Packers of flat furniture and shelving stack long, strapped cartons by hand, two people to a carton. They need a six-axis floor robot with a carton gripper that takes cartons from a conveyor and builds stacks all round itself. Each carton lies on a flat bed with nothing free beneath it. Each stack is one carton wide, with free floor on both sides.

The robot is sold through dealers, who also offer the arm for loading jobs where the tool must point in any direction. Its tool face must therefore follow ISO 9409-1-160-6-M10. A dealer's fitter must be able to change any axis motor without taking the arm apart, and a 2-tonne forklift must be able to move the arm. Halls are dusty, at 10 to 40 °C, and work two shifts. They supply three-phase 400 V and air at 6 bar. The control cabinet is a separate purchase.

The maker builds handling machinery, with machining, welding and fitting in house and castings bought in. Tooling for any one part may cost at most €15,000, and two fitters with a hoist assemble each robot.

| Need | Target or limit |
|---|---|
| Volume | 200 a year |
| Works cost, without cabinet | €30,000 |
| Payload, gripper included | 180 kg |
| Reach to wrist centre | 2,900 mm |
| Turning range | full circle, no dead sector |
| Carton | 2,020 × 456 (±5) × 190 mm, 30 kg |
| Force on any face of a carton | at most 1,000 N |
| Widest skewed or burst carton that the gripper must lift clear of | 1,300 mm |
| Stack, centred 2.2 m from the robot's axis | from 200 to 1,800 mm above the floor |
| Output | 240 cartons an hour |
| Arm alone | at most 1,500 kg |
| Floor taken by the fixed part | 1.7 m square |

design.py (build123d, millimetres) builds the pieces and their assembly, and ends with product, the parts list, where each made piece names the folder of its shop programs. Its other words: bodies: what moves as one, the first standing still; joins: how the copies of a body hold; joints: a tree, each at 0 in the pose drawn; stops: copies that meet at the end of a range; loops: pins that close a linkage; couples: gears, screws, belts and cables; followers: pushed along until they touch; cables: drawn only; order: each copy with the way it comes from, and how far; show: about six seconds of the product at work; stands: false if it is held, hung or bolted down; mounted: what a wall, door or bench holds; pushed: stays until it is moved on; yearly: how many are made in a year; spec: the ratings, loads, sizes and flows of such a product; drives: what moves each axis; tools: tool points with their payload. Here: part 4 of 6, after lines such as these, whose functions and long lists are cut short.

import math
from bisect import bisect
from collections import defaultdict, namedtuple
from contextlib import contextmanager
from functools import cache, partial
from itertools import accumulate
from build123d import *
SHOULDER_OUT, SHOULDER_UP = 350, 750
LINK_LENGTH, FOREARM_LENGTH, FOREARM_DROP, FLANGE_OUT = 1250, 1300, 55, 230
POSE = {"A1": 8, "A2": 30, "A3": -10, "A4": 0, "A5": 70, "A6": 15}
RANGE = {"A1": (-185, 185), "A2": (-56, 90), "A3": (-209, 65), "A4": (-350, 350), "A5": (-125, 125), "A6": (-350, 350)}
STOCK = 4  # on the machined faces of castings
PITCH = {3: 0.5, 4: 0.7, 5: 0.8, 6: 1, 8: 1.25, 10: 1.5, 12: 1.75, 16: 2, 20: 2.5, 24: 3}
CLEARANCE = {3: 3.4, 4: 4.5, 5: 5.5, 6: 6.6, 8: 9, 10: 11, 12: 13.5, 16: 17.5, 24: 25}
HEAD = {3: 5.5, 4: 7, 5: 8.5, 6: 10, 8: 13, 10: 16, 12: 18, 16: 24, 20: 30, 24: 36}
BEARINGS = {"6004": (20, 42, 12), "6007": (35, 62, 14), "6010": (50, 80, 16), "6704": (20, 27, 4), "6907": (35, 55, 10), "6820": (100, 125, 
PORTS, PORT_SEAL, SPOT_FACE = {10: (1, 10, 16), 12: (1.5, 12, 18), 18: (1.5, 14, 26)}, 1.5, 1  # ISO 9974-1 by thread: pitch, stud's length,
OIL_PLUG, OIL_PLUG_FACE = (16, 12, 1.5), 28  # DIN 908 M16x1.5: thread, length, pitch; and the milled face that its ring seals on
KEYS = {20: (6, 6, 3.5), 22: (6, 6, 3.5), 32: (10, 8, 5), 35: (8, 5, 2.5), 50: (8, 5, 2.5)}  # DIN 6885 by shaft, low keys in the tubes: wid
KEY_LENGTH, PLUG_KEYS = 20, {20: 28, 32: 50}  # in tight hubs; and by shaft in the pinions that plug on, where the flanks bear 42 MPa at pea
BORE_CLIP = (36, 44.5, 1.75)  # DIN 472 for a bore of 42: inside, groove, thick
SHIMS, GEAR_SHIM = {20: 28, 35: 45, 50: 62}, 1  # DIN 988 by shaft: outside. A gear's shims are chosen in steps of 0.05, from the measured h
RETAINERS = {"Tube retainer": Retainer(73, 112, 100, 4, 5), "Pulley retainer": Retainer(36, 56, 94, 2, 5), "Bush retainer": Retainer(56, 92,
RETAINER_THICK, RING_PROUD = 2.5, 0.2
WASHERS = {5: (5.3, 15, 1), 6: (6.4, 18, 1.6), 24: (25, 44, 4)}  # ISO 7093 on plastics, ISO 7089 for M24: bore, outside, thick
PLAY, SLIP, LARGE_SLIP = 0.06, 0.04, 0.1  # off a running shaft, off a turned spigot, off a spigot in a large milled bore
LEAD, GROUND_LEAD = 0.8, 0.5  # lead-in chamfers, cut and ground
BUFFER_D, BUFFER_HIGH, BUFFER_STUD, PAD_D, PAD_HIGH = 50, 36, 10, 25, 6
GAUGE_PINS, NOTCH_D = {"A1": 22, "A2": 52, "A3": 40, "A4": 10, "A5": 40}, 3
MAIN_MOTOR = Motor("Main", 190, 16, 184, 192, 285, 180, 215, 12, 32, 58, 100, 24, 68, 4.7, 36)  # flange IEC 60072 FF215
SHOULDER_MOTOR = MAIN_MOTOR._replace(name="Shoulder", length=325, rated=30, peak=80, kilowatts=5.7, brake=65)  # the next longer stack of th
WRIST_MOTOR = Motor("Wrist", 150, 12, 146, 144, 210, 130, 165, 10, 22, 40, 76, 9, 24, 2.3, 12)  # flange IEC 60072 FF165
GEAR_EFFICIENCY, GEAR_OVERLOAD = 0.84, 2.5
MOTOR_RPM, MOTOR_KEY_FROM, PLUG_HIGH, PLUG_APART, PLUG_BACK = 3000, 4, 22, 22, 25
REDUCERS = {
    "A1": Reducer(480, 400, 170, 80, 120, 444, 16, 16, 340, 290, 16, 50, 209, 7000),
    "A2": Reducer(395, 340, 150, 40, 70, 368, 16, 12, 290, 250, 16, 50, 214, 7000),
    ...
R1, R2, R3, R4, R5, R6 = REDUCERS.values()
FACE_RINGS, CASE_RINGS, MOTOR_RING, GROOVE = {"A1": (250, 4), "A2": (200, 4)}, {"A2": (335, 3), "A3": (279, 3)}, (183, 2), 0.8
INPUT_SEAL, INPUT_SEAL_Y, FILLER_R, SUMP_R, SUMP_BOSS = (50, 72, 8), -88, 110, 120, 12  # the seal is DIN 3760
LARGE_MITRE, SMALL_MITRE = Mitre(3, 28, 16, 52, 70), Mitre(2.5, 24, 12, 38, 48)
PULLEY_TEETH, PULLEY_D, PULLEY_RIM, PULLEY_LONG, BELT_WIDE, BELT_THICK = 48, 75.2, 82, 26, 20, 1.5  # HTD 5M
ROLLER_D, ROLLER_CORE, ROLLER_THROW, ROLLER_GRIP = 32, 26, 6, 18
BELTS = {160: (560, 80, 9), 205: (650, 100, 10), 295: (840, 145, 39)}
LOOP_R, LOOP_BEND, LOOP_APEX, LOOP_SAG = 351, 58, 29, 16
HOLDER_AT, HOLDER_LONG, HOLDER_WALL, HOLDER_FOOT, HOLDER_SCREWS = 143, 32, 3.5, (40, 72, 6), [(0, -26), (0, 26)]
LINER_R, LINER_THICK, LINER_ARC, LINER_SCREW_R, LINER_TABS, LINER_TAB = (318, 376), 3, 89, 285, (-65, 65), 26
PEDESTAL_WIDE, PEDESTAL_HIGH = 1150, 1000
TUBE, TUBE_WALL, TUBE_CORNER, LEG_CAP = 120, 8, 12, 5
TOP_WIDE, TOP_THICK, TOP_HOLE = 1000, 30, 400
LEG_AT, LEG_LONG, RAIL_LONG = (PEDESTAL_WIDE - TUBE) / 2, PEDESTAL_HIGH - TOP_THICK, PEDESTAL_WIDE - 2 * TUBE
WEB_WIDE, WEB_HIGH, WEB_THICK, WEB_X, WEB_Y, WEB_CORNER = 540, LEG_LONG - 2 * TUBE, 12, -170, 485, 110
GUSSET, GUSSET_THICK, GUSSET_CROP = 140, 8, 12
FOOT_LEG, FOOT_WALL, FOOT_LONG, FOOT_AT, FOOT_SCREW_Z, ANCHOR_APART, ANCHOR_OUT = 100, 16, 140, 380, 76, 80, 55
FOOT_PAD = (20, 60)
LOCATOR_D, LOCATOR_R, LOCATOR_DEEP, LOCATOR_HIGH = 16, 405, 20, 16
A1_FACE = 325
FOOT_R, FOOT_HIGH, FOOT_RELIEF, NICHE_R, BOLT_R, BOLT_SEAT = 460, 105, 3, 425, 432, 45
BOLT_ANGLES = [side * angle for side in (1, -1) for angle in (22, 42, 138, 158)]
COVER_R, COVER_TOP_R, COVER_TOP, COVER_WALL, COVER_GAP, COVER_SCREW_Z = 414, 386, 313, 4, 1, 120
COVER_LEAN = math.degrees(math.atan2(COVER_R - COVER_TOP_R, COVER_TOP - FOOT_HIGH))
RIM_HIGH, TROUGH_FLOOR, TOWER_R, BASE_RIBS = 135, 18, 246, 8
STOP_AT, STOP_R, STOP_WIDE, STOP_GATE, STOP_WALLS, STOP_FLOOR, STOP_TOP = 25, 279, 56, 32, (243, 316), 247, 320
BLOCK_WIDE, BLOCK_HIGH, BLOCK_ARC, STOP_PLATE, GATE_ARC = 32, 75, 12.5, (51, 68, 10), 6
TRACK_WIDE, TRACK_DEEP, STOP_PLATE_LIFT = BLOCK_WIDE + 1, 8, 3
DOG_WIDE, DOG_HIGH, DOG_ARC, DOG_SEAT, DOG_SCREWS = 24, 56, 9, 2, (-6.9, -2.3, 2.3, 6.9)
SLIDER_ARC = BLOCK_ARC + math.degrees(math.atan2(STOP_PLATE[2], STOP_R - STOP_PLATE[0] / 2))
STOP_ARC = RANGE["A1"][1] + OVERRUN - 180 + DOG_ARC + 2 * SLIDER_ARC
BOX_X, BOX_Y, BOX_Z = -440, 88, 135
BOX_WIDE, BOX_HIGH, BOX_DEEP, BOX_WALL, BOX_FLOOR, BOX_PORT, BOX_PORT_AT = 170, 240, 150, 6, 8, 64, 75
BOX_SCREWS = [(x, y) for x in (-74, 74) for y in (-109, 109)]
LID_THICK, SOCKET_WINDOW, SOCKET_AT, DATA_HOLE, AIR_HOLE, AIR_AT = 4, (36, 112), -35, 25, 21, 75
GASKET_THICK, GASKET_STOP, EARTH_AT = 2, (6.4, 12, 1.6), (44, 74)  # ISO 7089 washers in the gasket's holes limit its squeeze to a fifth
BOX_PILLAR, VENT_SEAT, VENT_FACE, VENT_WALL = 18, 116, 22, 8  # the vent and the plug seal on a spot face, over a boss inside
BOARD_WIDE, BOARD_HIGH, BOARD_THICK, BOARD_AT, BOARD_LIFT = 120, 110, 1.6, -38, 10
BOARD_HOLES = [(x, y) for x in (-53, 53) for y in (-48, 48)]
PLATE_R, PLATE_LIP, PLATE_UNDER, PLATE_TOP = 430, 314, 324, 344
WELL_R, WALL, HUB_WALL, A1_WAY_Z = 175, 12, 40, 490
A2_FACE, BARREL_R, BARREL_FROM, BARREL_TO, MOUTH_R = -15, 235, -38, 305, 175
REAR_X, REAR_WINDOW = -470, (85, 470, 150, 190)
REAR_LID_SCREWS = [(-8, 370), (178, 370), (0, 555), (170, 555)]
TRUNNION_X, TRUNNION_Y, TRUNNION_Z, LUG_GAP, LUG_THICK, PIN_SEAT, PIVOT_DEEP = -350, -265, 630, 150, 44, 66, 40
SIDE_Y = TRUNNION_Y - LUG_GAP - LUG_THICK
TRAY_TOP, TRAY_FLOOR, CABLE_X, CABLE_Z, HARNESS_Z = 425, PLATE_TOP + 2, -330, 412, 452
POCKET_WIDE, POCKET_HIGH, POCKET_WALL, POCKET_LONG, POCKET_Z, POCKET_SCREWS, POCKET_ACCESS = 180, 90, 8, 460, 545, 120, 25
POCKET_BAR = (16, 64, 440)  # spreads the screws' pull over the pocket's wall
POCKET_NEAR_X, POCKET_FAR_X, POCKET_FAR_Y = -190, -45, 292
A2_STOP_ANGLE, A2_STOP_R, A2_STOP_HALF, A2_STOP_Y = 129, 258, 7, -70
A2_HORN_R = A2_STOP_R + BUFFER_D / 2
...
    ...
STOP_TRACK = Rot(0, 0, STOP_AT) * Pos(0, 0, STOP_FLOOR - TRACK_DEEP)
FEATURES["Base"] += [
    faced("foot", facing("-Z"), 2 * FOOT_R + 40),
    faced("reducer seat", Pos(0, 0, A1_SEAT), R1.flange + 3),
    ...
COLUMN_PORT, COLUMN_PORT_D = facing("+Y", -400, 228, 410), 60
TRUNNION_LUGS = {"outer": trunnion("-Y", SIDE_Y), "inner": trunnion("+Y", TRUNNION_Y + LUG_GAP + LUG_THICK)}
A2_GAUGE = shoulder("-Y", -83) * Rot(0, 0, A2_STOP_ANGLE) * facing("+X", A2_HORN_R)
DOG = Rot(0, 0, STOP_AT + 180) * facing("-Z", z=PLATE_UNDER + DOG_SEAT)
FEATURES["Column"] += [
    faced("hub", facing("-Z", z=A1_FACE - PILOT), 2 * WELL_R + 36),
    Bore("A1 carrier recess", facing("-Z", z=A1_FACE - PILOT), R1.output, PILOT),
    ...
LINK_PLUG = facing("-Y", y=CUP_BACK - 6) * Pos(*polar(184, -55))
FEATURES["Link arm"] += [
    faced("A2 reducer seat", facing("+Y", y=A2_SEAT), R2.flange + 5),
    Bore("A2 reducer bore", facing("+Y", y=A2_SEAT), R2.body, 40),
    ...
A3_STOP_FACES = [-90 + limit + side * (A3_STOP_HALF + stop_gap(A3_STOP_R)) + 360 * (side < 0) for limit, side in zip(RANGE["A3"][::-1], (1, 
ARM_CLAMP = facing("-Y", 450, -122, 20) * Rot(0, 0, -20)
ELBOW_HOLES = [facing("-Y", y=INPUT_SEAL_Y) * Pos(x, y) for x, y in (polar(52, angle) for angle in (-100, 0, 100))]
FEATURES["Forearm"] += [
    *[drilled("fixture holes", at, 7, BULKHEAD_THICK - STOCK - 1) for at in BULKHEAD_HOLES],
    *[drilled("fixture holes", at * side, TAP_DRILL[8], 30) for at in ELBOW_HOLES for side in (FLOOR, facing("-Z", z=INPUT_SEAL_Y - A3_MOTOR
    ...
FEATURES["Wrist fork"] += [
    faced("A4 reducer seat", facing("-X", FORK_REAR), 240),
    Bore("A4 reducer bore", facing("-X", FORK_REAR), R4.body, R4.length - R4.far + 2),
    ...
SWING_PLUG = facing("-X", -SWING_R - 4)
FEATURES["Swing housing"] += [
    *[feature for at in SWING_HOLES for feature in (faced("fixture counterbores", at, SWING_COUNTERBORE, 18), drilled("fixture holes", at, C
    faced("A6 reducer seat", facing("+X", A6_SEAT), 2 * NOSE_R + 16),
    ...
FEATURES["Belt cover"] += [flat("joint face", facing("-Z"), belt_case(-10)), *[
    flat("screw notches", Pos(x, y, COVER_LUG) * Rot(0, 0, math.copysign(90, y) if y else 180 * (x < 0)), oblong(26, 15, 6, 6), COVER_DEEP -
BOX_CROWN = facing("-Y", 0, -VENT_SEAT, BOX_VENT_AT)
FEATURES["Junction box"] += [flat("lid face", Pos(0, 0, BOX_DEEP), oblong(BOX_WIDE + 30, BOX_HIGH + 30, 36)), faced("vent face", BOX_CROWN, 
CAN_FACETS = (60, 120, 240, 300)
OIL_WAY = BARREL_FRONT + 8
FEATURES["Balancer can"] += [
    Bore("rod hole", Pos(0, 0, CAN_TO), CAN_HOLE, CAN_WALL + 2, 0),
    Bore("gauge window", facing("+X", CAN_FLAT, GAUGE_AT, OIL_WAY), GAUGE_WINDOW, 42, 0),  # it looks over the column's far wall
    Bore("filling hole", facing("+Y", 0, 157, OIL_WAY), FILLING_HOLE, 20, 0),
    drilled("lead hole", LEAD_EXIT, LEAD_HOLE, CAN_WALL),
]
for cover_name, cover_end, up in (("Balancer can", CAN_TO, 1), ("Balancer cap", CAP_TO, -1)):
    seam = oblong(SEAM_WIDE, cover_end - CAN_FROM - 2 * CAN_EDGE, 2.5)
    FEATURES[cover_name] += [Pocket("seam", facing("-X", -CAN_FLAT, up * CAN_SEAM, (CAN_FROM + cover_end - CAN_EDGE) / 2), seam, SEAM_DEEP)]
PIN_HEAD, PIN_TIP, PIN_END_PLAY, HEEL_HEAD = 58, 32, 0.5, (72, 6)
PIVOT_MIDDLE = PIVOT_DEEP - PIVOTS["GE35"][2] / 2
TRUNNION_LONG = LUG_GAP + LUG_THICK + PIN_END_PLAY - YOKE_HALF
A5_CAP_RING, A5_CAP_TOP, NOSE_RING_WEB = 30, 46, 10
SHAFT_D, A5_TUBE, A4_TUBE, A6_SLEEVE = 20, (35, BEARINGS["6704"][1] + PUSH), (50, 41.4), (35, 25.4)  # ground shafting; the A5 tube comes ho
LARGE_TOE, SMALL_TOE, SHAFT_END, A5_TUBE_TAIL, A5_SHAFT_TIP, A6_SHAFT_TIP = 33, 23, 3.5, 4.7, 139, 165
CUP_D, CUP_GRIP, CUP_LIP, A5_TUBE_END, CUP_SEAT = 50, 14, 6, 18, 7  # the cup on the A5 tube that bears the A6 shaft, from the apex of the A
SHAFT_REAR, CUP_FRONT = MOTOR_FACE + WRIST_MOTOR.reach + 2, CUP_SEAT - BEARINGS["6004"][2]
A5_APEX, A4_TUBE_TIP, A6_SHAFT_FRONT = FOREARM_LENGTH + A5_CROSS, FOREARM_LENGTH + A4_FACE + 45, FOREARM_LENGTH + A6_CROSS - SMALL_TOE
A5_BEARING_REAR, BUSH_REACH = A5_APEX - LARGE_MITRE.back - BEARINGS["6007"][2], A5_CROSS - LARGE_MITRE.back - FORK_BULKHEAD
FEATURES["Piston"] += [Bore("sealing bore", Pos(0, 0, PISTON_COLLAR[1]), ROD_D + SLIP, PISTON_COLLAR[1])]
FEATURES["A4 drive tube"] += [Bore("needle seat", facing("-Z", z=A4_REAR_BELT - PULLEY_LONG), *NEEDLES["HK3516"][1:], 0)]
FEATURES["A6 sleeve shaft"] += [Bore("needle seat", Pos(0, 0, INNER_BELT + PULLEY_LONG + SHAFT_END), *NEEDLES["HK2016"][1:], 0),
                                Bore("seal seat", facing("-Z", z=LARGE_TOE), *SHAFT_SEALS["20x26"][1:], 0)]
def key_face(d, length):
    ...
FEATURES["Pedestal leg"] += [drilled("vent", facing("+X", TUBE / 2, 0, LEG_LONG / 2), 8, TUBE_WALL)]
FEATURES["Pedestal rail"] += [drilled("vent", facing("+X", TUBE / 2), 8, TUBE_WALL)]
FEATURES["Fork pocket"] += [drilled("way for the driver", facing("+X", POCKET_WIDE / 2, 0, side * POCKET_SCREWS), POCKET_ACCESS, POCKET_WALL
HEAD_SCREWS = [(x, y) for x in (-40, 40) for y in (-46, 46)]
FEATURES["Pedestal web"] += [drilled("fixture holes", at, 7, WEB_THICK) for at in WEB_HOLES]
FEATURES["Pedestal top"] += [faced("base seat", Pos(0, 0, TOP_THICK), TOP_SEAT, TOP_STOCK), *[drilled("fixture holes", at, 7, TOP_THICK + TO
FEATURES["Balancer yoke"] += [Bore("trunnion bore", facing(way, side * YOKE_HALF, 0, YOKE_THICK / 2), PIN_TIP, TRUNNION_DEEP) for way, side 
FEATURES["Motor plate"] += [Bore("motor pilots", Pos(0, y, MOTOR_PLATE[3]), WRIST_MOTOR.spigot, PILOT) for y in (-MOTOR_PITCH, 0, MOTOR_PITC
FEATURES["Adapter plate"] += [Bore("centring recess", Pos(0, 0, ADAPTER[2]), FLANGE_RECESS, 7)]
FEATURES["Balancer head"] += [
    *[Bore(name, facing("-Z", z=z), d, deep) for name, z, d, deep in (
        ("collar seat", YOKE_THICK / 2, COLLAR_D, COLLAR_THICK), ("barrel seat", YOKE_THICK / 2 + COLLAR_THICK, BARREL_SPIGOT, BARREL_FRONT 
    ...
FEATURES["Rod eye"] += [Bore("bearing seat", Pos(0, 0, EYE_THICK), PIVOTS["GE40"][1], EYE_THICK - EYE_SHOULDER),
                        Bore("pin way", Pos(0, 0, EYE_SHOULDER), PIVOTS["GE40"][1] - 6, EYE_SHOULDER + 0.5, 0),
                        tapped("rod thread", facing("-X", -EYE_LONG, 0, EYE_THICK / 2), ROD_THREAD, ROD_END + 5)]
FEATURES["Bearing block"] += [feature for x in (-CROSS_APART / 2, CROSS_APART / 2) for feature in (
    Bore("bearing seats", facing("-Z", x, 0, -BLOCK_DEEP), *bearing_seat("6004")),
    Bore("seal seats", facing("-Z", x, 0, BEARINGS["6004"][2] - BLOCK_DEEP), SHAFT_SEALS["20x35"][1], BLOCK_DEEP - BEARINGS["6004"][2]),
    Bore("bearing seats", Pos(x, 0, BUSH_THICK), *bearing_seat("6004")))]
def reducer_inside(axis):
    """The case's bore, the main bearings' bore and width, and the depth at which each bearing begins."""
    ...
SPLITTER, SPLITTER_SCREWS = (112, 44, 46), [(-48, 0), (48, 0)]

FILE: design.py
@cache
def make_clamp_slide():
    """Its piston, rods and yoke, drawn in."""
    with BuildPart() as slide:
        add(prism(oblong(CLAMP_BODY[0] - 4, CLAMP_BODY[2] - 4, 4), CLAMP_GAP, CLAMP_GAP + CLAMP_YOKE))
        add([rod(40 - PLAY, -15 - CLAMP_STROKE, -5 - CLAMP_STROKE), rod(16 - PLAY, -5 - CLAMP_STROKE, CLAMP_GAP)])
        add([rod(12 - PLAY, -CLAMP_BODY[1], CLAMP_GAP, Pos(x, 0)) for x in (-33, 33)])
        machine("Clamp slide")
    return slide.part


VALVE, VALVE_Y, VALVE_SCREWS, VALVE_INLET = (200, 64, 24), 140, [(-88, 0), (88, 0)], (50, 24, 42)
NODE_X, NODE_WIDE, NODE_Z, NODE_INPUTS = 86, 20, 44, (-18, 0, 18)  # the bus node and the input module, one at each end


def make_valve_terminal():
    with BuildPart() as valves:
        add(prism(oblong(*VALVE[:2], 3), 0, VALVE[2]))
        add([prism(oblong(22, 60, 2, x), VALVE[2], 56) for x in (-62, -37, -12, 13)])
        add(prism(oblong(40, 2 * VALVE_INLET[1], 4, VALVE_INLET[0]), VALVE[2], 60))
        for way, side in (("+X", 1), ("-X", -1)):
            add(prism(oblong(NODE_WIDE, 60, 2, side * NODE_X), VALVE[2], 56))
            add([rod(10, 0, VALVE[0] / 2 - NODE_X + 8, facing(way, side * NODE_X, y, NODE_Z)) for y in NODE_INPUTS])  # M8 plugs of the reed switches
        add(rod(14, 0, VALVE[1] / 2 + 12, facing("+Y", NODE_X, 0, NODE_Z)))  # M12 plug of the bus and the supply
        machine("Valve terminal")
    return valves.part


def make_carton():
    return prism(oblong(*CARTON[:2]), -CARTON[2], 0)


# ================================================================ The robot, in the order in which it is built
PLACES, BODIES, JOINS, JOINTS, COUPLES, DRIVES, STOPS = defaultdict(list), defaultdict(list), [], [], [], [], []
ORDER = []
BENCHES = [ORDER]
# Socket screws are of class 12.9 on the reducers and the stop dog, and 10.9 elsewhere; a head that bears on aluminium is tightened to 220 MPa.
LOCKED = ((16, 35), (8, 25), (6, 16), (5, 12), (4, 12), (3, 8))  # screws that clamp too short a length to stay tight by their stretch


def piece_of(copy):
    return copy.rpartition("-")[0]


def place_of(copy):
    return PLACES[piece_of(copy)][int(copy.rpartition("-")[2]) - 1]


def new(piece, body, place):
    PLACES[piece].append(place)
    BODIES[body].append(f"{piece}-{len(PLACES[piece])}")
    return BODIES[body][-1]


def step(copies, frame=None, way="+Z", travel=0, **how):
    BENCHES[-1].append({"put": copies, **({"from": direction(frame, way), "travel": travel} if travel else {}), **how})


def moves(frame, *legs):
    return [[far * v for v in direction(frame, way)] for far, way in legs if far]


def fit(piece, body, place, way="+Z", travel=0, **joins):
    """Puts a copy in its place, from that side of its own, and joins it to others."""
    copy = new(piece, body, place)
    step([copy], place, way, travel)
    for kind, others in joins.items():
        JOINS.extend([copy, other, kind] for other in ([others] if isinstance(others, str) else others))
    return copy


@contextmanager
def bench(name, frame, way, travel):
    """What is built aside, and then brought in as one."""
    BENCHES.append([])
    yield
    steps = BENCHES.pop()
    BENCHES[-1].append({"group": name, "steps": steps})
    step([f"@{name}"], frame, way, travel)


def cut_in(copy, feature):
    """Gives a copy's piece a feature that is placed in the robot, unless it has it from another copy."""
    own = feature._replace(at=place_of(copy).inverse() * feature.at)
    known = FEATURES[piece_of(copy)]
    if not any(type(f) is type(own) and f.depth == own.depth and (f.at.position - own.at.position).length < 0.01 for f in known):
        known.append(own)


def screw(name, body, seat, spots, size, length, through, into, thick=0, sunk=0, travel=0, washer=False):
    """Screws whose heads or washers bear on `seat`: clearance holes `through` (copy, thickness), and a thread in `into`, right through it if it is `thick`."""
    copies, lift = [], WASHERS[size][2] if washer else 0
    lock = " with nylon patch" if washer and size <= 6 else " with thread lock" * ((size, length) in LOCKED)  # thread lock would crack the plastics
    if washer:
        step([new(f"Washer M{size}", body, seat * Pos(x, y)) for x, y in spots], seat, "+Z", 10)
    for x, y in spots:
        at, grip = seat * Pos(x, y), 0
        if sunk:
            cut_in(through[0][0], faced(f"{name} counterbores", at, HEAD[size] + 1, sunk))
        for copy, thickness in through:
            if copy:
                cut_in(copy, drilled(f"{name} holes", at * Pos(0, 0, -grip), CLEARANCE[size], thickness))
            grip += thickness
        cut_in(into, tapped(f"{name} threads", at * Pos(0, 0, -grip), size, thick or math.ceil(length - grip + 1.5 * PITCH[size]), bool(thick)))
        copies.append(new(f"Screw M{size}x{length}{lock}", body, at * Pos(0, 0, lift)))
    step(copies, seat, "+Z", travel or length + sunk + 2)


def stud(piece, body, place, size, into, depth, through=False, travel=20):
    cut_in(into, tapped(f"{piece.lower()} thread", place, size, depth, through))
    return fit(piece, body, place, "+Z", travel)


def oil_plug(body, place, into, wall, stock=0, piece="Oil plug"):
    """A plug through a wall; a cast skin is spot-faced under it by `stock`."""
    if stock:
        cut_in(into, faced("oil plug face", place, OIL_PLUG_FACE, stock))
    cut_in(into, tapped("oil plug thread", place, OIL_PLUG[0], wall, True, OIL_PLUG[2]))
    fit(piece, body, place, "+Z", 20)


def port(piece, place, size, head):
    """A hydraulic fitting on its bonded seal, in a spot-faced port of the balancer's head."""
    seat, (pitch, length, outside) = place * Pos(0, 0, -SPOT_FACE), PORTS[size]
    cut_in(head, faced("port faces", seat, outside + 4, SPOT_FACE))
    cut_in(head, tapped("ports", seat, size, length + 1, fine=pitch))
    fit(f"Port seal M{size}", "balancer", seat, "+Z", 10)
    fit(piece, "balancer", seat * Pos(0, 0, PORT_SEAL), "+Z", 20)


def gauge(axis, body, seat, frame, into, wall, other_frame, other, gap=1):
    """A cartridge whose sprung pin finds a notch in the other link's casting when the axis is at zero."""
    if wall > 20:
        cut_in(into, drilled("gauge pin way", frame * seat, 6, wall))
    stud(f"{axis} gauge cartridge", body, frame * seat, 10, into, wall if wall <= 20 else 11, wall <= 20, GAUGE_PINS[axis] + 10)
    cut_in(other, Drilling("zero notch", other_frame * seat * Pos(0, 0, -GAUGE_PINS[axis] - gap), NOTCH_D, 1.5))


def joint(name, on, moves, axis, limits=None, kind="hinge", **more):
    JOINTS.append({"name": name, "type": kind, "on": on, "moves": moves, "at": point(axis), "axis": direction(axis, "+Z"), **({"range": list(limits)} if limits else {}), **more})


def main_axis(axis, on, moves, place):
    joint(axis, on, moves, place, [limit - POSE[axis] for limit in RANGE[axis]])


def reducer(axis, place, case_body, carrier_body, input_body, moved, way, travel):
    gear = REDUCERS[axis]
    case, carrier, pinion = (new(f"{axis} reducer {part}", body, place) for part, body in (("case", case_body), ("carrier", carrier_body), ("input", input_body)))
    bearings = [new(f"{axis} main bearing", case_body, place * Pos(0, 0, -deep)) for deep in reducer_inside(axis)[3]]
    seals = [new(f"{axis} shaft seal", case_body, place)]
    if axis in FACE_RINGS:
        seals.append(new(f"{axis} face seal", carrier_body, place * Pos(0, 0, -GROOVE * FACE_RINGS[axis][1] / 2)))
    if axis in CASE_RINGS:
        seals.append(new(f"{axis} case seal", case_body, place * Pos(0, 0, -gear.far - 10)))
    step([case, carrier, pinion, *bearings, *seals], place, way, travel)
    COUPLES.append({"follows": input_body, "drive": axis, "ratio": gear.ratio, "between": [pinion, case if moved == case_body else carrier], "unit": True})
    return case, carrier, pinion


def case_screws(axis, body, case, into, length, under=None):
    """Screws from the output's side through a reducer's flange."""
    gear = REDUCERS[axis]
    seat = place_of(case) * Pos(0, 0, (under[1] if under else 0) - gear.near)
    screw(f"{axis} case", body, seat, ring(gear.circle, gear.screws, 180 / gear.screws), gear.screw, length, [*filter(None, [under]), (case, gear.far - gear.near)], into)


def motor(axis, kind, place, body, rotor_body, into, length, thick=0, driven=None):
    """A motor whose keyed shaft, or its half of a jaw coupling, plugs in, so that four screws free it."""
    stator, brake, resolver = (new(f"{kind.name} motor {part}", body, place) for part in ("stator", "brake", "resolver"))
    rotor = new(f"{kind.name} motor rotor", rotor_body, place)
    if kind is WRIST_MOTOR:
        with bench(f"{axis} motor", place, "-Z", 230):
            step([stator, rotor, brake, resolver])
            face = place * Pos(0, 0, SHAFT_REAR - SPIDER - MOTOR_FACE)
            hub = fit("Motor coupling hub", rotor_body, face, "+Z", 40, clamp=rotor)
            fit("Coupling spider", rotor_body, face, "+Z", 20, press=[hub, driven])
    else:
        step([stator, rotor, brake, resolver, new(f"{kind.name} motor seal", body, place * Pos(0, 0, -GROOVE * MOTOR_RING[1] / 2))], place, "-Z", 400)
    screw(f"{axis} motor", body, place * facing("-Z", z=-kind.thick), ring(kind.circle, 4, 45), kind.screw, length, [(None, kind.thick)], into, thick)
    gear = REDUCERS[axis]
    rated, peak = (round(min(torque * gear.ratio * GEAR_EFFICIENCY, most), -1) for torque, most in ((kind.rated, gear.rated), (kind.peak, GEAR_OVERLOAD * gear.rated)))
    DRIVES.append({"joint": axis, "by": [stator, rotor], "rated": rated, "peak": peak, "speed": round(6 * MOTOR_RPM / gear.ratio), "brake": True, **({"with": "A4"} if axis > "A4" else {})})
    return place


def bearing(size, place, body, turning, housing, way="+Z", travel=30):
    """A ball bearing, pressed into its housing; gives its inner ring."""
    outer, inner = new(f"Bearing {size} outer", body, place), new(f"Bearing {size} inner", turning, place)
    step([outer, inner], place, way, travel)
    JOINS.append([outer, housing, "press"])
    return inner


def pivot_bearing(size, place, body, pin_body, housing, travel):
    """A spherical plain bearing, pressed into its housing; its pin is pushed through."""
    outer = new(f"Pivot bearing {size} outer", body, place)
    step([outer, new(f"Pivot bearing {size} inner", pin_body, place)], place, "+Z", travel)
    JOINS.append([outer, housing, "press"])


def shaft_seal(size, body, place, housing, way="+Z", travel=30):
    fit(f"Shaft seal {size}", body, place, way, travel, press=housing)


def key(shaft, body, d, z, along=0, length=KEY_LENGTH):
    """A parallel key in its seat, at z along a shaft."""
    top = place_of(shaft) * facing("+X", d / 2, 0, z)
    cut_in(shaft, Pocket("key seats", top, key_face(d, length), KEYS[d][2]))
    copy = new(f"Key {KEYS[d][0]}x{KEYS[d][1]}x{length}", body, top * Pos(0, 0, -KEYS[d][2]))
    JOINS.append([copy, shaft, "press"])
    if along:
        step([copy], path=[[8 * v for v in direction(top, "+Z")], [along * v for v in direction(place_of(shaft), "+Z")]])
    else:
        step([copy], top, "+Z", 8)


def circlip(body, place, d, shaft, way="+Z", travel=60):
    fit(f"Circlip {d}", body, place, way, travel, snap=shaft)


def shim(body, place, d, way, travel, thick=GEAR_SHIM):
    fit(f"Shim ring {d}x{thick}", body, place, way, travel)


def gear_shim(body, place, gear, d, travel=60):
    """The shims that set a mitre gear's distance from its apex."""
    shim(body, place * Pos(0, 0, gear.back - GEAR_SHIM), d, "-Z", travel)


def retainer_screws(retainer, body, housing, travel=0):
    size = RETAINERS[piece_of(retainer)]
    screw("retainer", body, place_of(retainer) * Pos(0, 0, RETAINER_THICK), ring(size.circle, size.screws), size.screw, 12, [(retainer, RETAINER_THICK), (None, RING_PROUD)], housing, travel=travel)


def locating_pins(body, places, d, deep, into, sword, travel):
    """A dowel and a sword pin, which is flatted along the line between them."""
    for place in places:
        cut_in(into, Drilling("dowel holes", place, d, deep + 1, reamed=True))
    apart = (places[1].inverse() * places[0]).position
    fit(f"Dowel {d}x{2 * deep}", body, places[0] * Pos(0, 0, -deep), "+Z", travel, press=into)
    fit(sword, body, places[1] * Rot(0, 0, math.degrees(math.atan2(apart.Y, apart.X)) + 90), "+Z", travel, press=into)


def belt(apart, body, place, follows, drive, pulleys, wall, post=None, thick=0):
    """A belt, and the eccentric roller on `wall` that guides it and sets its tension."""
    copy = new(f"Belt 5M {BELTS[apart][0]}", body, place)
    centre, idler, lift = place * Pos(roller_centre(apart)), f"{drive} roller", ROLLER_POSTS.get(post, 0)
    pivot = place * roller_pivot(apart)
    if post:
        fit(post, body, pivot * Pos(0, 0, -lift), "+Z", 30)
    core, roller = new("Roller eccentric", body, centre), new("Roller ring", idler, centre)
    step([core, roller], path=moves(place, (1, "+Z"), (14 * (apart == MOTOR_PITCH), "-Y"), (110, "+Z")))
    length = 5 * ((ROLLER_GRIP + lift + (thick or 13)) // 5)
    screw("roller", body, pivot * Pos(0, 0, ROLLER_GRIP), [(0, 0)], 6, length, [(core, ROLLER_GRIP), (None, lift)], wall, thick, PULLEY_LONG - ROLLER_GRIP)
    step([copy], in_place="wound")  # it slides on with the roller slack
    joint(idler, body, idler, centre)
    COUPLES.append({"follows": follows, "drive": drive, "between": pulleys, "belt": copy})
    COUPLES.append({"follows": idler, "drive": drive, "between": [roller, pulleys[1]], "belt": copy, "crossed": True})  # it runs on the belt's back


def mesh(follows, drive, gears):
    COUPLES.append({"follows": follows, "drive": drive, "ratio": -1, "between": gears})


# ---------------------------------------------------------------- Pedestal: MIG-welded, then painted
def build_pedestal():
    turns, legs, rails = (0, 90, 180, 270), [], {}
    for turn in turns:
        legs.append(new("Pedestal leg", "base", Rot(0, 0, turn) * Pos(-LEG_AT, -LEG_AT)))
    step(legs)
    for leg in legs:
        fit("Leg cap", "base", place_of(leg) * Pos(0, 0, LEG_LONG - LEG_CAP), "+Z", 20, weld=leg)
    for z in (TUBE / 2, LEG_LONG - TUBE / 2):
        for k, turn in enumerate(turns):
            rails[turn, z > TUBE] = fit("Pedestal rail", "base", Rot(0, 0, turn) * facing("+X", 0, -LEG_AT, z), "-X", 150, weld=[legs[k], legs[(k + 1) % 4]])
    anchors = []
    for turn, side in ((0, -1), (180, 1)):
        fit("Pedestal web", "base", facing("-Y", WEB_X, side * WEB_Y + WEB_THICK / 2, TUBE), "+Z" if side < 0 else "-Z", 150, weld=[rails[turn, False], rails[turn, True]])
        for x in (-FOOT_AT, FOOT_AT):
            place = Rot(0, 0, turn + 180) * facing("+X", x, PEDESTAL_WIDE / 2 + FOOT_PAD[0])
            pad = fit("Foot pad", "base", place * Pos(-FOOT_PAD[0] / 2, FOOT_SCREW_Z), "+X", 30, weld=rails[turn, False])
            foot = fit("Pedestal foot", "base", place, "+X", 50)
            screw("foot", "base", place * facing("+X", FOOT_WALL, FOOT_SCREW_Z), ring(ANCHOR_APART, 2, 90), 16, 35, [(foot, FOOT_WALL)], pad, FOOT_PAD[0])
            anchors += [(foot, place * facing("+Y", ANCHOR_OUT, FOOT_WALL, z)) for z in (-ANCHOR_APART / 2, ANCHOR_APART / 2)]
    for k, turn in enumerate(turns):
        for corner, (side, up) in zip(turns, ((-1, -1), (1, -1), (1, 1), (-1, 1))):
            place = Rot(0, 0, turn) * facing("-Y", side * RAIL_LONG / 2, GUSSET_THICK / 2 - LEG_AT, (LEG_LONG + up * WEB_HIGH) / 2) * Rot(0, 0, corner)
            fit("Pedestal gusset", "base", place, "+Z", 80, weld=[rails[turn, up > 0], legs[(k + (side > 0)) % 4]])
    top = fit("Pedestal top", "base", Pos(0, 0, LEG_LONG), "+Z", 50, weld=[rails[turn, True] for turn in turns])
    for foot, place in anchors:
        cut_in(foot, drilled("anchor holes", place, CLEARANCE[16], FOOT_WALL))
    step([new("Floor anchor", "base", place) for _, place in anchors], FLOOR, "+Z", 30)
    return top


# ---------------------------------------------------------------- Base and A1
MOTOR_BOX, DATA_BOX = (BASE * facing("-X", BOX_X, side * BOX_Y, BOX_Z) for side in (1, -1))
LID_FACE = BOX_DEEP + GASKET_STOP[2] + LID_THICK


def conduit_holder(body, place, into, under=(), thick=0, travel=20):
    holder = fit("Conduit holder", body, place, "+Z", travel)
    screw("harness loop", body, place * Pos(0, 0, HOLDER_FOOT[2]), HOLDER_SCREWS, 6, 20, [(holder, HOLDER_FOOT[2]), *under], into, thick, washer=True)


def build_base(top):
    locators = {"Locating pin": BASE * Pos(0, -LOCATOR_R), "Sword pin": BASE * Pos(0, LOCATOR_R)}
    for piece, place in locators.items():
        cut_in(top, Drilling("locating holes", place, LOCATOR_D, LOCATOR_DEEP, reamed=True))
        fit(piece, "base", place, "+Z", 30, press=top)
    base = fit("Base", "base", BASE, "+Z", 50)
    for place in locators.values():
        cut_in(base, Drilling("locating holes", place * facing("-Z"), LOCATOR_D, TROUGH_FLOOR, through=True, reamed=True))
    screw("foot bolt", "base", BASE * Pos(0, 0, BOLT_SEAT), [polar(BOLT_R, angle) for angle in BOLT_ANGLES], 24, 80, [(base, BOLT_SEAT)], top, TOP_THICK, travel=180, washer=True)
    floor_thick = TROUGH_FLOOR - FOOT_RELIEF
    for turn in (0, 180):
        liner = fit("Loop liner", "base", BASE * Rot(0, 0, STOP_AT + turn) * Pos(0, 0, TROUGH_FLOOR))
        ORDER[-1]["path"] = moves(place_of(liner), (160, "+Z"), (500, "+X"))  # over the rim, and under the stop channel
        screw("harness loop", "base", place_of(liner) * Pos(0, 0, LINER_THICK), [polar(LINER_SCREW_R, angle) for angle in LINER_TABS], 6, 16, [(liner, LINER_THICK)], base, floor_thick, washer=True)
    conduit_holder("base", BASE * Rot(0, 0, HOLDER_AT) * Pos(LOOP_R, 0, TROUGH_FLOOR + LINER_THICK), base, [(liner, LINER_THICK)], floor_thick, 130)
    square = [(x, y) for x in (-16, 16) for y in (-16, 16)]
    for frame, lid, sockets in ((MOTOR_BOX, "Motor box lid", [("Motor connector", SOCKET_AT, [(x, y) for x in (-16, 16) for y in (-65, 65)])]),
                                (DATA_BOX, "Data box lid", [("Data connector", SOCKET_AT, square), ("Air inlet", AIR_AT, square)])):
        box = fit("Junction box", "base", frame, "+Z", 200)
        screw("junction box", "base", frame * Pos(0, 0, BOX_FLOOR), [(x, y) for x in (-44, 44) for y in (50, 98)], 6, 16, [(box, BOX_FLOOR)], base)
        fit(lid.replace("box lid", "cable entry"), "base", frame * Pos(0, BOX_PORT_AT), "+Z", 160, snap=box)
        stud("Box vent" if frame is DATA_BOX else "Screw plug", "base", frame * BOX_CROWN, 10, box, VENT_WALL, True)
        earth = frame * Pos(*EARTH_AT, BOX_FLOOR)
        fit("Earth lug", "base", earth, "+Z", 20)
        screw("earth", "base", earth * Pos(0, 0, 1), [(0, 0)], 6, 16, [(None, 1), (box, BOX_FLOOR)], base)
        if frame is DATA_BOX:
            place = frame * Pos(0, BOARD_AT, BOX_FLOOR + BOARD_LIFT)
            board = fit("Resolver board", "base", place, "+Z", 150)
            screw("board", "base", place * Pos(0, 0, BOARD_THICK), BOARD_HOLES, 3, 8, [(board, BOARD_THICK)], box)
        fit("Lid gasket", "base", frame * Pos(0, 0, BOX_DEEP + (GASKET_STOP[2] - GASKET_THICK) / 2), "+Z", 20)
        step([new("Gasket stop", "base", frame * Pos(x, y, BOX_DEEP)) for x, y in BOX_SCREWS], frame, "+Z", 20)
        lid = fit(lid, "base", frame * Pos(0, 0, LID_FACE - LID_THICK), "+Z", 30)
        screw("lid", "base", frame * Pos(0, 0, LID_FACE), BOX_SCREWS, 6, 16, [(lid, LID_THICK), (None, GASKET_STOP[2])], box)
        for piece, y, spots in sockets:
            socket = fit(piece, "base", frame * Pos(0, y, LID_FACE), "+Z", 40)
            screw("socket", "base", frame * Pos(0, y, LID_FACE + 5), spots, 4, 10, [(socket, 5)], lid, LID_THICK)
    case, carrier, pinion = reducer("A1", COLUMN * Pos(0, 0, A1_FACE) * Rot(0, 0, -POSE["A1"]), "base", "column", "A1 rotor", "column", "+Z", 150)
    case_screws("A1", "base", case, base, 65)
    oil_plug("base", place_of(case) * facing("-Z", SUMP_R, 0, -R1.length - SUMP_BOSS), case, SUMP_BOSS + 5)  # drained through the pedestal's top
    track, plates = BASE * STOP_TRACK, {}
    with bench("stop block", track, "+Z", 80):
        block = fit("Stop block", "stop block", track)
        for side in (1, -1):
            end = track * Rot(0, 0, side * BLOCK_ARC) * Plane((STOP_R, 0, TRACK_DEEP + STOP_PLATE_LIFT + STOP_PLATE[1] / 2), (-side, 0, 0), (0, side, 0)).location
            plates[side] = fit("Stop plate", "stop block", end, "+Z", 20)
            screw("stop plate", "stop block", end * Pos(0, 0, STOP_PLATE[2]), [(-7, -22), (7, -22)], 5, 25, [(plates[side], STOP_PLATE[2])], block)
    joint("stop block", "base", "stop block", track, (SLIDER_ARC - STOP_ARC, STOP_ARC - SLIDER_ARC), lifts_off=True)  # it rests in its track, under the column's plate
    STOPS.extend({"joint": "stop block", "at": side * (STOP_ARC - SLIDER_ARC), "between": [plates[side], base]} for side in (1, -1))
    return carrier, pinion, base


def close_base(base):
    """The covers come off sideways under the column's lip, so that the harness can be laid and changed."""
    for turn in (0, 180):
        half = BASE * Rot(0, 0, turn)
        cover = fit("Base cover", "base", half, "+Y", 450)
        for angle in (32, 70, 110, 148):
            seat = half * Rot(0, 0, angle) * Pos(cover_radius(COVER_SCREW_Z), 0, COVER_SCREW_Z) * Rot(0, 90 - COVER_LEAN, 0)
            screw("base cover", "base", seat, [(0, 0)], 6, 16, [(cover, COVER_WALL + 0.2)], base, 18, washer=True)


# ---------------------------------------------------------------- Column, A2 and link arm
A1_MOTOR = COLUMN * facing("-Z", z=A1_FACE + HUB_WALL) * Rot(0, 0, 180)
A2_MOTOR = COLUMN * shoulder("-Y", A2_FACE + HUB_WALL) * Rot(0, 0, 180)
LINK_EARTH = LINK * elbow("-Y", A3_FACE - HEAD_WALL - 22)
HARNESS_CLAMPS = [COLUMN * facing("-Y", x, SIDE_Y - 3, HARNESS_Z) for x in (-200, -45)]


def turn_with(copy, place):
    """Turns a reducer's input about its axis until its keyway meets the key that lies along that place's x."""
    PLACES[piece_of(copy)][0] = Plane(place_of(copy).position, direction(place, "+X"), direction(place_of(copy), "+Z")).location

def build_column(carrier, pinion, base):
    with bench("column", COLUMN, "+Z", 100):
        column = fit("Column", "column", COLUMN)
        dog = fit("Stop dog", "column", COLUMN * DOG, "+Z", 20)
        screw("stop dog", "column", COLUMN * Pos(0, 0, TRAY_FLOOR), [polar(STOP_R, STOP_AT + 180 + angle) for angle in DOG_SCREWS], 12, 40, [(column, TRAY_FLOOR - PLATE_UNDER - DOG_SEAT)], dog)
        conduit_holder("column", COLUMN * Rot(0, 0, HOLDER_AT) * Pos(LOOP_R, 0, PLATE_UNDER) * Rot(0, 180, 0), column)
    main_axis("A1", "base", "column", BASE * Pos(0, 0, A1_FACE - R1.length / 2))
    screw("A1 carrier", "column", COLUMN * Pos(0, 0, A1_FACE + HUB_WALL), [polar(R1.out_circle / 2, angle) for angle in range(60, 301, 20)], R1.out_screw, 65, [(column, HUB_WALL)], carrier)
    turn_with(pinion, A1_MOTOR)
    motor("A1", MAIN_MOTOR, A1_MOTOR, "column", "A1 rotor", column, 35)
    joint("A1 rotor", "column", "A1 rotor", A1_MOTOR)
    with bench("link arm", LINK, "-Y", 150):
        link = fit("Link arm", "link arm", LINK)
        case, carrier, pinion = reducer("A2", LINK * facing("+Y", y=A2_FACE), "link arm", "column", "A2 rotor", "link arm", "+Z", 150)
        case_screws("A2", "link arm", case, link, 50)
    main_axis("A2", "column", "link arm", LINK * facing("+Y", y=A2_FACE - R2.length / 2))
    screw("A2 carrier", "column", COLUMN * shoulder("+Y", A2_FACE + HUB_WALL), [polar(R2.out_circle / 2, side + turn) for side in range(0, 360, 90) for turn in (-16, 0, 16)],
          R2.out_screw, 65, [(column, HUB_WALL)], carrier)
    turn_with(pinion, A2_MOTOR)
    motor("A2", SHOULDER_MOTOR, A2_MOTOR, "column", "A2 rotor", column, 35)
    joint("A2 rotor", "column", "A2 rotor", A2_MOTOR)
    for side in (1, -1):
        stud("Buffer", "column", flank(COLUMN * shoulder("-Y", A2_STOP_Y), A2_STOP_R, A2_STOP_ANGLE + side * A2_STOP_HALF, side), BUFFER_STUD, column, 13)
    gauge("A1", "column", Pos(*polar(STOP_WALLS[1] - 7, -23), PLATE_TOP), COLUMN, column, PLATE_TOP - PLATE_UNDER, BASE, base, 2)
    gauge("A2", "column", A2_GAUGE, COLUMN, column, A2_HORN_R - BARREL_R + 1, LINK * Pos(-SHOULDER_OUT, 0, -SHOULDER_UP), link, 1.6)
    oil_plug("column", COLUMN * Pos(0, -FILLER_R, A1_FACE + HUB_WALL), column, HUB_WALL - 4)
    # A2 and A3 turn their one plug up to be filled and down to be drained.
    oil_plug("link arm", LINK * LINK_PLUG, link, 23, STOCK + 2)
    stud("Earth stud", "link arm", LINK_EARTH, 8, link, 12)
    lower, upper = (LINK * facing("-Y", *spot) * Rot(0, 0, 90) for spot in LINK_CLAMPS)
    with bench("harness bracket", LINK, "-Y", 0):
        bracket = fit("Harness bracket", "link arm", LINK * Pos(HARNESS_BAR_X, HARNESS_BAR_Y + HARNESS_BAR[1] / 2))
        stud("Harness clamp", "link arm", lower, 8, bracket, HARNESS_BAR[1], True)
    ORDER[-1]["path"] = moves(LINK, (20, "-Y"), (220, "-Z"), (250, "-Y"))  # the bracket goes in by the mouth
    screw("harness bracket", "link arm", LINK * facing("-Y", HARNESS_BAR_X, HARNESS_BAR_Y), [(0, z) for z in HARNESS_BAR_SCREWS], 8, 25, [(bracket, HARNESS_BAR[1])], link)
    stud("Harness clamp", "link arm", upper, 8, link, 12)
    ORDER[-1]["path"] = moves(LINK, (30, "-Y"), (70, "+Z"), (220, "-Y"))  # the upper one goes in by the head's recess
    core_port = LINK * facing("+Y", 0, LINK_PORT_Y, LINK_PORT_Z)
    cut_in(link, Bore("core port", core_port, LINK_PORT_D, 26, 0))
    fit("Link arm cap", "link arm", core_port, "+Z", 20, press=link)
    return column, link


# ---------------------------------------------------------------- Counterbalance
def build_balancer(column, link):
    piston_at = BALANCER * Pos(0, 0, PULL.length - PISTON_BEHIND + PISTON_LONG / 2)
    for lug in TRUNNION_LUGS.values():
        pivot_bearing("GE35", COLUMN * lug * Pos(0, 0, -PIVOT_MIDDLE), "column", "balancer", column, 320)
    with bench("counterbalance", BALANCER, "+Z", 0):
        head = fit("Balancer head", "balancer", BALANCER)
        fit("Rod seal", "balancer", BALANCER * Pos(0, 0, BARREL_FRONT + 16), "-Z", 70, press=head)
        fit("Rod wiper", "balancer", BALANCER * Pos(0, 0, HEAD_FRONT - WIPER[1]), "+Z", 20, press=head)
        with bench("piston", BALANCER, "-Z", 700):
            fit("Piston rod", "balancer rod", piston_at)
            step([new("Back-up ring", "balancer rod", piston_at * Pos(0, 0, ROD_GROOVE_AT))], in_place="wound")
            fit("Neck seal", "balancer rod", piston_at * Pos(0, 0, ROD_GROOVE_AT + (BACK_UP + ROD_GROOVE[1]) / 2), "-Z", 45)
            piston = fit("Piston", "balancer rod", piston_at, "-Z", 50)
            fit("Piston seal", "balancer rod", piston_at * Pos(0, 0, PISTON_SEAL_AT), "-Z", 40, snap=piston)
            for z in GUIDE_BANDS:
                step([new("Guide band", "balancer rod", piston_at * Pos(0, 0, z))], in_place="wound")
        with bench("barrel", BALANCER, "-Z", 300):
            barrel = fit("Balancer barrel", "balancer", BALANCER)
            fit("Barrel seal", "balancer", BALANCER * Pos(0, 0, 51), "+Z", 20)
        plug = fit("Barrel plug", "balancer", BALANCER * Pos(0, 0, BARREL_BACK), "-Z", 30, press=barrel)
        fit("Breather filter", "balancer", place_of(plug) * facing("-Z", z=-1), "+Z", 20, press=plug)
        yoke = fit("Balancer yoke", "balancer", BALANCER * Pos(0, 0, -YOKE_THICK / 2), "-Z", 300)
        screw("balancer head", "balancer", BALANCER * Pos(0, 0, HEAD_FRONT), HEAD_SCREWS, 12, 90, [(head, HEAD_THICK)], yoke)
        for way, side, fitting, size in (("+Y", 1, "Filling coupling", 10), ("-Y", -1, "Relief valve", 18)):
            port(fitting, BALANCER * facing(way, 0, side * HEAD_HIGH / 2, OIL_WAY), size, head)
            port("Accumulator", BALANCER * Pos(0, side * ACCUMULATOR_AT, HEAD_FRONT), 18, head)
        port("Pressure gauge", BALANCER * facing("+X", HEAD_WIDE / 2, GAUGE_AT, OIL_WAY), 12, head)
        port("Pressure switch", BALANCER * facing("-X", -HEAD_WIDE / 2, 0, OIL_WAY), 12, head)
        for piece, place in (("Balancer can", BALANCER), ("Balancer cap", BALANCER * Rot(180, 0, 0))):
            cover = fit(piece, "balancer", place, "+Z", 520)
            for angle in CAN_FACETS:
                screw("balancer cover", "balancer", place * Rot(0, 0, angle) * facing("+X", CAN_FLAT, 0, CAN_SCREW), [(0, 0)], 5, 12, [(cover, CAN_WALL + 0.4)], yoke, washer=True)
        with bench("rod eye", BALANCER, "+Z", 50):
            eye = fit("Rod eye", "balancer rod", BALANCER * Plane((EYE_THICK / 2, 0, PULL.length), (0, 0, 1), (-1, 0, 0)).location)
            pivot_bearing("GE40", place_of(eye) * Pos(0, 0, EYE_THICK / 2), "balancer rod", "link arm", eye, 45)
    ORDER[-1]["path"] = moves(COLUMN, (190, (-1, 0, 0.35)), (500, (-0.3, 0, 1)))
    for way, side in (("+X", -1), ("-X", 1)):
        pin = fit("Trunnion pin", "balancer", BALANCER * facing(way, side * (YOKE_HALF + TRUNNION_LONG)), "-Z", 380)
        screw("trunnion pin", "balancer", place_of(pin) * facing("-Z", z=-8), [(0, 0)], 10, 130, [(pin, 8 + TRUNNION_LONG + TRUNNION_DEEP)], yoke)
    pin = fit("Heel pin", "link arm", LINK * heel("+Y", HEEL_FACE), "-Z", 180)
    screw("heel pin", "link arm", LINK * heel("-Y", HEEL_FACE - HEEL_HEAD[1]), ring(58, 3, 90), 6, 16, [(pin, HEEL_HEAD[1])], link)
    joint("balancer", "column", "balancer", COLUMN * trunnion("+Y", TRUNNION_Y))
    ends = [z + PISTON_BEHIND - PULL.length for z in (BARREL_BACK + CAP_DEEP + PISTON_LONG / 2, BARREL_FRONT - PISTON_LONG / 2)]
    joint("balancer rod", "balancer", "balancer rod", BALANCER, ends, "slide")
    STOPS.extend({"joint": "balancer rod", "at": end, "between": [piston, other]} for end, other in zip(ends, (plug, head)))


def dress_column(column):
    for way, x, y in (("-Y", POCKET_NEAR_X, SIDE_Y), ("+Y", POCKET_FAR_X, POCKET_FAR_Y)):
        seat = COLUMN * facing(way, x, y, POCKET_Z)
        pocket = fit("Fork pocket", "column", seat * Pos(0, 0, POCKET_WIDE / 2) * Rot(0, -90, 0), "+X", 60)
        bar = fit("Pocket bar", "column", place_of(pocket) * Pos(POCKET_WALL + (POCKET_BAR[0] - POCKET_WIDE) / 2, 0), "+Z", POCKET_LONG + 10)
        screw("fork pocket", "column", seat * Pos(0, 0, POCKET_WALL + POCKET_BAR[0]), [(-POCKET_SCREWS, 0), (POCKET_SCREWS, 0)], 16, 45,
              [(bar, POCKET_BAR[0]), (pocket, POCKET_WALL)], column, travel=220)
    for place in HARNESS_CLAMPS:
        stud("Harness clamp", "column", place, 8, column, 13)
    fit("Column cap", "column", COLUMN * COLUMN_PORT, "+Z", 20, press=column)
    lid = fit("Column lid", "column", COLUMN * facing("+X", REAR_X - LID_THICK), "-Z", 200)
    screw("column lid", "column", COLUMN * facing("-X", REAR_X - LID_THICK), [(y, -z) for y, z in REAR_LID_SCREWS], 6, 16, [(lid, LID_THICK)], column)


# ---------------------------------------------------------------- Forearm and A3
A3_MOTOR = ARM * facing("-Y", y=A3_MOTOR_Y) * Rot(0, 0, 90)


MOTOR_PINS = [ARM * in_line("-X", ARM_REAR) * Pos(x, y) for x, y in MOTOR_DOWELS]


def build_forearm(link):
    with bench("forearm", ARM, "+Y", 100):
        forearm = fit("Forearm", "forearm", ARM)
        locating_pins("forearm", MOTOR_PINS, 10, 10, forearm, "Small sword pin", 20)
        fit("Input seal", "forearm", ARM * facing("-Y", y=INPUT_SEAL_Y + INPUT_SEAL[2]), "+Z", 130, press=forearm)
        for at in ELBOW_HOLES:
            stud("Fixture plug", "forearm", ARM * at, 8, forearm, 14, True, 100)
        case, carrier, pinion = reducer("A3", ARM * facing("-Y", y=A3_FACE), "forearm", "link arm", "A3 rotor", "forearm", "+Z", 330)
        case_screws("A3", "forearm", case, forearm, 50)
    main_axis("A3", "link arm", "forearm", ARM * facing("+Y", y=A3_FACE + R3.length / 2))
    screw("A3 carrier", "link arm", LINK * elbow("-Y", A3_FACE - HEAD_WALL), ring(R3.out_circle, 12, 15), R3.out_screw, 60, [(link, HEAD_WALL)], carrier)
    turn_with(pinion, A3_MOTOR)
    motor("A3", MAIN_MOTOR, A3_MOTOR, "forearm", "A3 rotor", forearm, 35)
    joint("A3 rotor", "forearm", "A3 rotor", A3_MOTOR)
    for angle, side in zip(A3_STOP_FACES, (-1, 1)):
        stud("Buffer", "forearm", flank(ARM * facing("-Y", y=A3_STOP_Y), A3_STOP_R, angle, side), BUFFER_STUD, forearm, 13)
    oil_plug("forearm", ARM * facing("-X", 2 - A3_BOSS_R, -108), forearm, 23, STOCK + 2)
    gauge("A3", "link arm", facing("-Z", 0, -172, -A3_STOP_R - 20), LINK * Pos(0, 0, LINK_LENGTH), link, 39, ARM, forearm)
    fit("Forearm cap", "forearm", ARM * facing("+Y", PORT_X, PORT_Y, -FOREARM_DROP), "+Z", 20, press=forearm)
    stud("Hose guide", "forearm", ARM * ARM_CLAMP, 8, forearm, 13)
    splitter = fit("Harness splitter", "forearm", ARM * Pos(SPLITTER_X, 0, SPLITTER_Z), "+Z", 20)
    screw("splitter", "forearm", place_of(splitter) * Pos(0, 0, 10), SPLITTER_SCREWS, 6, 20, [(splitter, 10)], forearm, sunk=SPLITTER[2] - 10)
    return forearm


# ---------------------------------------------------------------- Wrist
BUSH_SEAL = facing("-Z", z=BUSH_FROM + 22)  # between the two bearings of a bush
TOOL_PIN = TOOL * Pos(FLANGE_CIRCLE / 2, 0)


def shaft_in_bush(piece, turning, place, size, body, bush, along, top, travel):
    """The seal keeps an anvil from the upper of a bush's two bearings, so that one is pressed onto the shaft first, and goes in with it under a tool that bears on both its rings."""
    lower = bearing(size, along * Pos(0, 0, BUSH_FROM), body, turning, bush, "-Z")
    with bench(piece, along, "+Z", travel):
        shaft = fit(piece, turning, place, press=lower)
        JOINS.append([bearing(size, along * Pos(0, 0, top - BEARINGS[size][2]), body, turning, bush, "+Z", 80), shaft, "press"])
    return shaft


def build_swing():
    """The swing housing with the A6 gear train and the tool flange."""
    along = SWING * facing("+X")
    housing = fit("Swing housing", "swing", SWING)
    shaft_seal("100x120", "swing", SWING * facing("+Y", y=SUPPORT_FACE + BEARINGS["6820"][2] + LEAD), housing, "-Z", 40)
    bearing("6820", SWING * facing("+Y", y=SUPPORT_FACE), "swing", "fork", housing, "-Z")
    retainer_screws(fit("Swing retainer", "swing", SWING * facing("-Y", y=SUPPORT_FACE), "+Z", 20), "swing", housing)
    with bench("A6 bush", along, "+Z", 150):
        bush, top = fit("A6 bush", "swing", along), SWING_BULKHEAD + BUSH_THICK
        shaft_seal("20x35", "swing", along * BUSH_SEAL, bush)
        shaft = shaft_in_bush("A6 input shaft", "A6 input", along, "6004", "swing", bush, along, top, 100)
        circlip("A6 input", along * Pos(0, 0, top), SHAFT_D, shaft)
        gear_shim("A6 input", along, LARGE_MITRE, SHAFT_D)
        key(shaft, "A6 input", SHAFT_D, LARGE_TOE + 20)
        key(shaft, "A6 input", SHAFT_D, A6_SHAFT_TIP - 18, length=PLUG_KEYS[SHAFT_D])
        gear = fit("Mitre gear m3 bore 20", "A6 input", along, "-Z", 50, press=shaft)
    screw("A6 bush", "swing", along * Pos(0, 0, top), ring(BUSH_CIRCLE, 4, 45), 6, 20, [(bush, BUSH_THICK)], housing)
    case, carrier, pinion = reducer("A6", along * Pos(0, 0, A6_FACE), "swing", "tool", "A6 input", "tool", "+Z", 60)
    nose = fit("Nose ring", "swing", along * Pos(0, 0, A6_FACE - R6.near), "+Z", 50)
    case_screws("A6", "swing", case, housing, 40, (nose, NOSE_RING_WEB))
    with bench("tool flange", TOOL, "-Z", 30):
        flange = fit("Tool flange", "tool", TOOL * facing("-Z", z=FLANGE_THICK))
        cut_in(flange, Drilling("pin hole", TOOL_PIN * facing("-Z"), FLANGE_PIN, 12, reamed=True))
        fit("Dowel 10x20", "tool", TOOL_PIN * Pos(0, 0, -10), "-Z", 20, press=flange)
    screw("flange", "tool", TOOL * facing("-Z", z=9), ring(R6.out_circle, 12, 15), R6.out_screw, 35, [(flange, FLANGE_THICK - 9)], carrier, sunk=9)
    main_axis("A6", "swing", "tool", along * Pos(0, 0, A6_FACE - R6.length / 2))
    joint("A6 input", "swing", "A6 input", along * Pos(0, 0, top))
    oil_plug("swing", SWING * SWING_PLUG, housing, 21, piece="Taper oil plug")
    cut_in(nose, Drilling("zero mark", place_of(nose) * facing("+X", NOSE_R, 0, R6.near - 4.5), 2, 0.5))  # A6 is zeroed by two marks
    cut_in(flange, Drilling("zero mark", TOOL * facing("+Y", 0, FLANGE_D / 2, FLANGE_THICK - 3), 2, 0.5))
    return housing, flange, gear


def build_shafts():
    """The two inner drive shafts. A ball bearing behind each mitre gear is held both ways and takes its thrust; the gears are pressed on against the shafts' rear ends."""
    along, toward = ARM * in_line("+X"), [FORK * facing("-X", x) for x in (A5_CROSS, A6_CROSS)]
    bush = fit("Tube bush", "fork", FORK * facing("+X", FORK_BULKHEAD))
    with bench("A5 drive tube", along, "+Z", 1100):
        tube = fit("A5 drive tube", "A5 tube", along)
        circlip("A5 tube", ARM * in_line("-X", A5_BEARING_REAR), A5_TUBE[0], tube, "-Z", 80)
        JOINS.append([bearing("6007", toward[0] * Pos(0, 0, LARGE_MITRE.back), "fork", "A5 tube", bush, "-Z", 80), tube, "press"])
    retainer_screws(fit("Bush retainer", "fork", FORK * facing("+X", A5_CROSS - LARGE_MITRE.back), "+Z", 60), "fork", bush)
    gear_shim("A5 tube", toward[0], LARGE_MITRE, A5_TUBE[0])
    key(tube, "A5 tube", A5_TUBE[0], A5_APEX - LARGE_TOE - 20)
    large = fit("Mitre gear m3 bore 35", "A5 tube", toward[0], "-Z", 60, press=tube)
    cup = fit("Bearing cup", "A5 tube", toward[0], "-Z", 20, press=tube)
    shaft_seal("20x30", "A5 tube", along * Pos(0, 0, A5_APEX - A5_TUBE_END + 0.5), cup)
    shaft_seal("35x47", "fork", place_of(bush) * Pos(0, 0, 0.5 - BUSH_THICK), bush, "-Z", 1100)  # it comes once the tube is off the anvil, on a sleeve over the key seat and the grooves
    with bench("A6 drive shaft", along, "-Z", 1200):
        shaft = fit("A6 drive shaft", "A6 shaft", along)
        for x, way in zip(STEADIES, ("-Z", "+Z")):  # their outer rings float in the honed tube
            outer, inner = (new(f"Bearing 6704 {part}", body, along * Pos(0, 0, x)) for part, body in (("outer", "A5 tube"), ("inner", "A6 shaft")))
            step([outer, inner], along, way, 470)
            JOINS.append([inner, shaft, "press"])
    circlip("A6 shaft", toward[0] * Pos(0, 0, CUP_SEAT), SHAFT_D, shaft, "-Z", 90)
    JOINS.append([bearing("6004", toward[0] * Pos(0, 0, CUP_FRONT), "A5 tube", "A6 shaft", cup, "-Z", 90), shaft, "press"])
    fit("Bore circlip 42", "A5 tube", toward[0] * Pos(0, 0, CUP_FRONT - BORE_CLIP[2]), "-Z", 90, snap=cup)
    fit("Thrust sleeve", "A6 shaft", toward[1], "-Z", 80)
    gear_shim("A6 shaft", toward[1], SMALL_MITRE, SHAFT_D)
    key(shaft, "A6 shaft", SHAFT_D, A6_SHAFT_FRONT - 13)
    small = fit("Mitre gear m2.5", "A6 shaft", toward[1], "-Z", 40, press=shaft)
    joint("A5 tube", "fork", "A5 tube", toward[0] * Pos(0, 0, LARGE_MITRE.back))
    joint("A6 shaft", "fork", "A6 shaft", toward[0] * Pos(0, 0, CUP_SEAT))
    return bush, tube, shaft, large, small


CROSS = {"A5": FORK * facing("-Y", A5_CROSS), "A6": FORK * facing("-Y", A6_CROSS) * Rot(0, 0, 180 / SMALL_MITRE.teeth)}


def belt_pulley(shaft, body, d, start):
    """A keyed pulley on the outer end of a wrist shaft, held by a circlip. It is pressed on against the shaft's other end, so no bearing takes the force."""
    key(shaft, body, d, start + PULLEY_LONG / 2)
    pulley = fit(f"Pulley bore {d}", body, place_of(shaft) * Pos(0, 0, start), "+Z", 80, press=shaft)
    circlip(body, place_of(shaft) * Pos(0, 0, start + PULLEY_LONG), d, shaft)
    return pulley
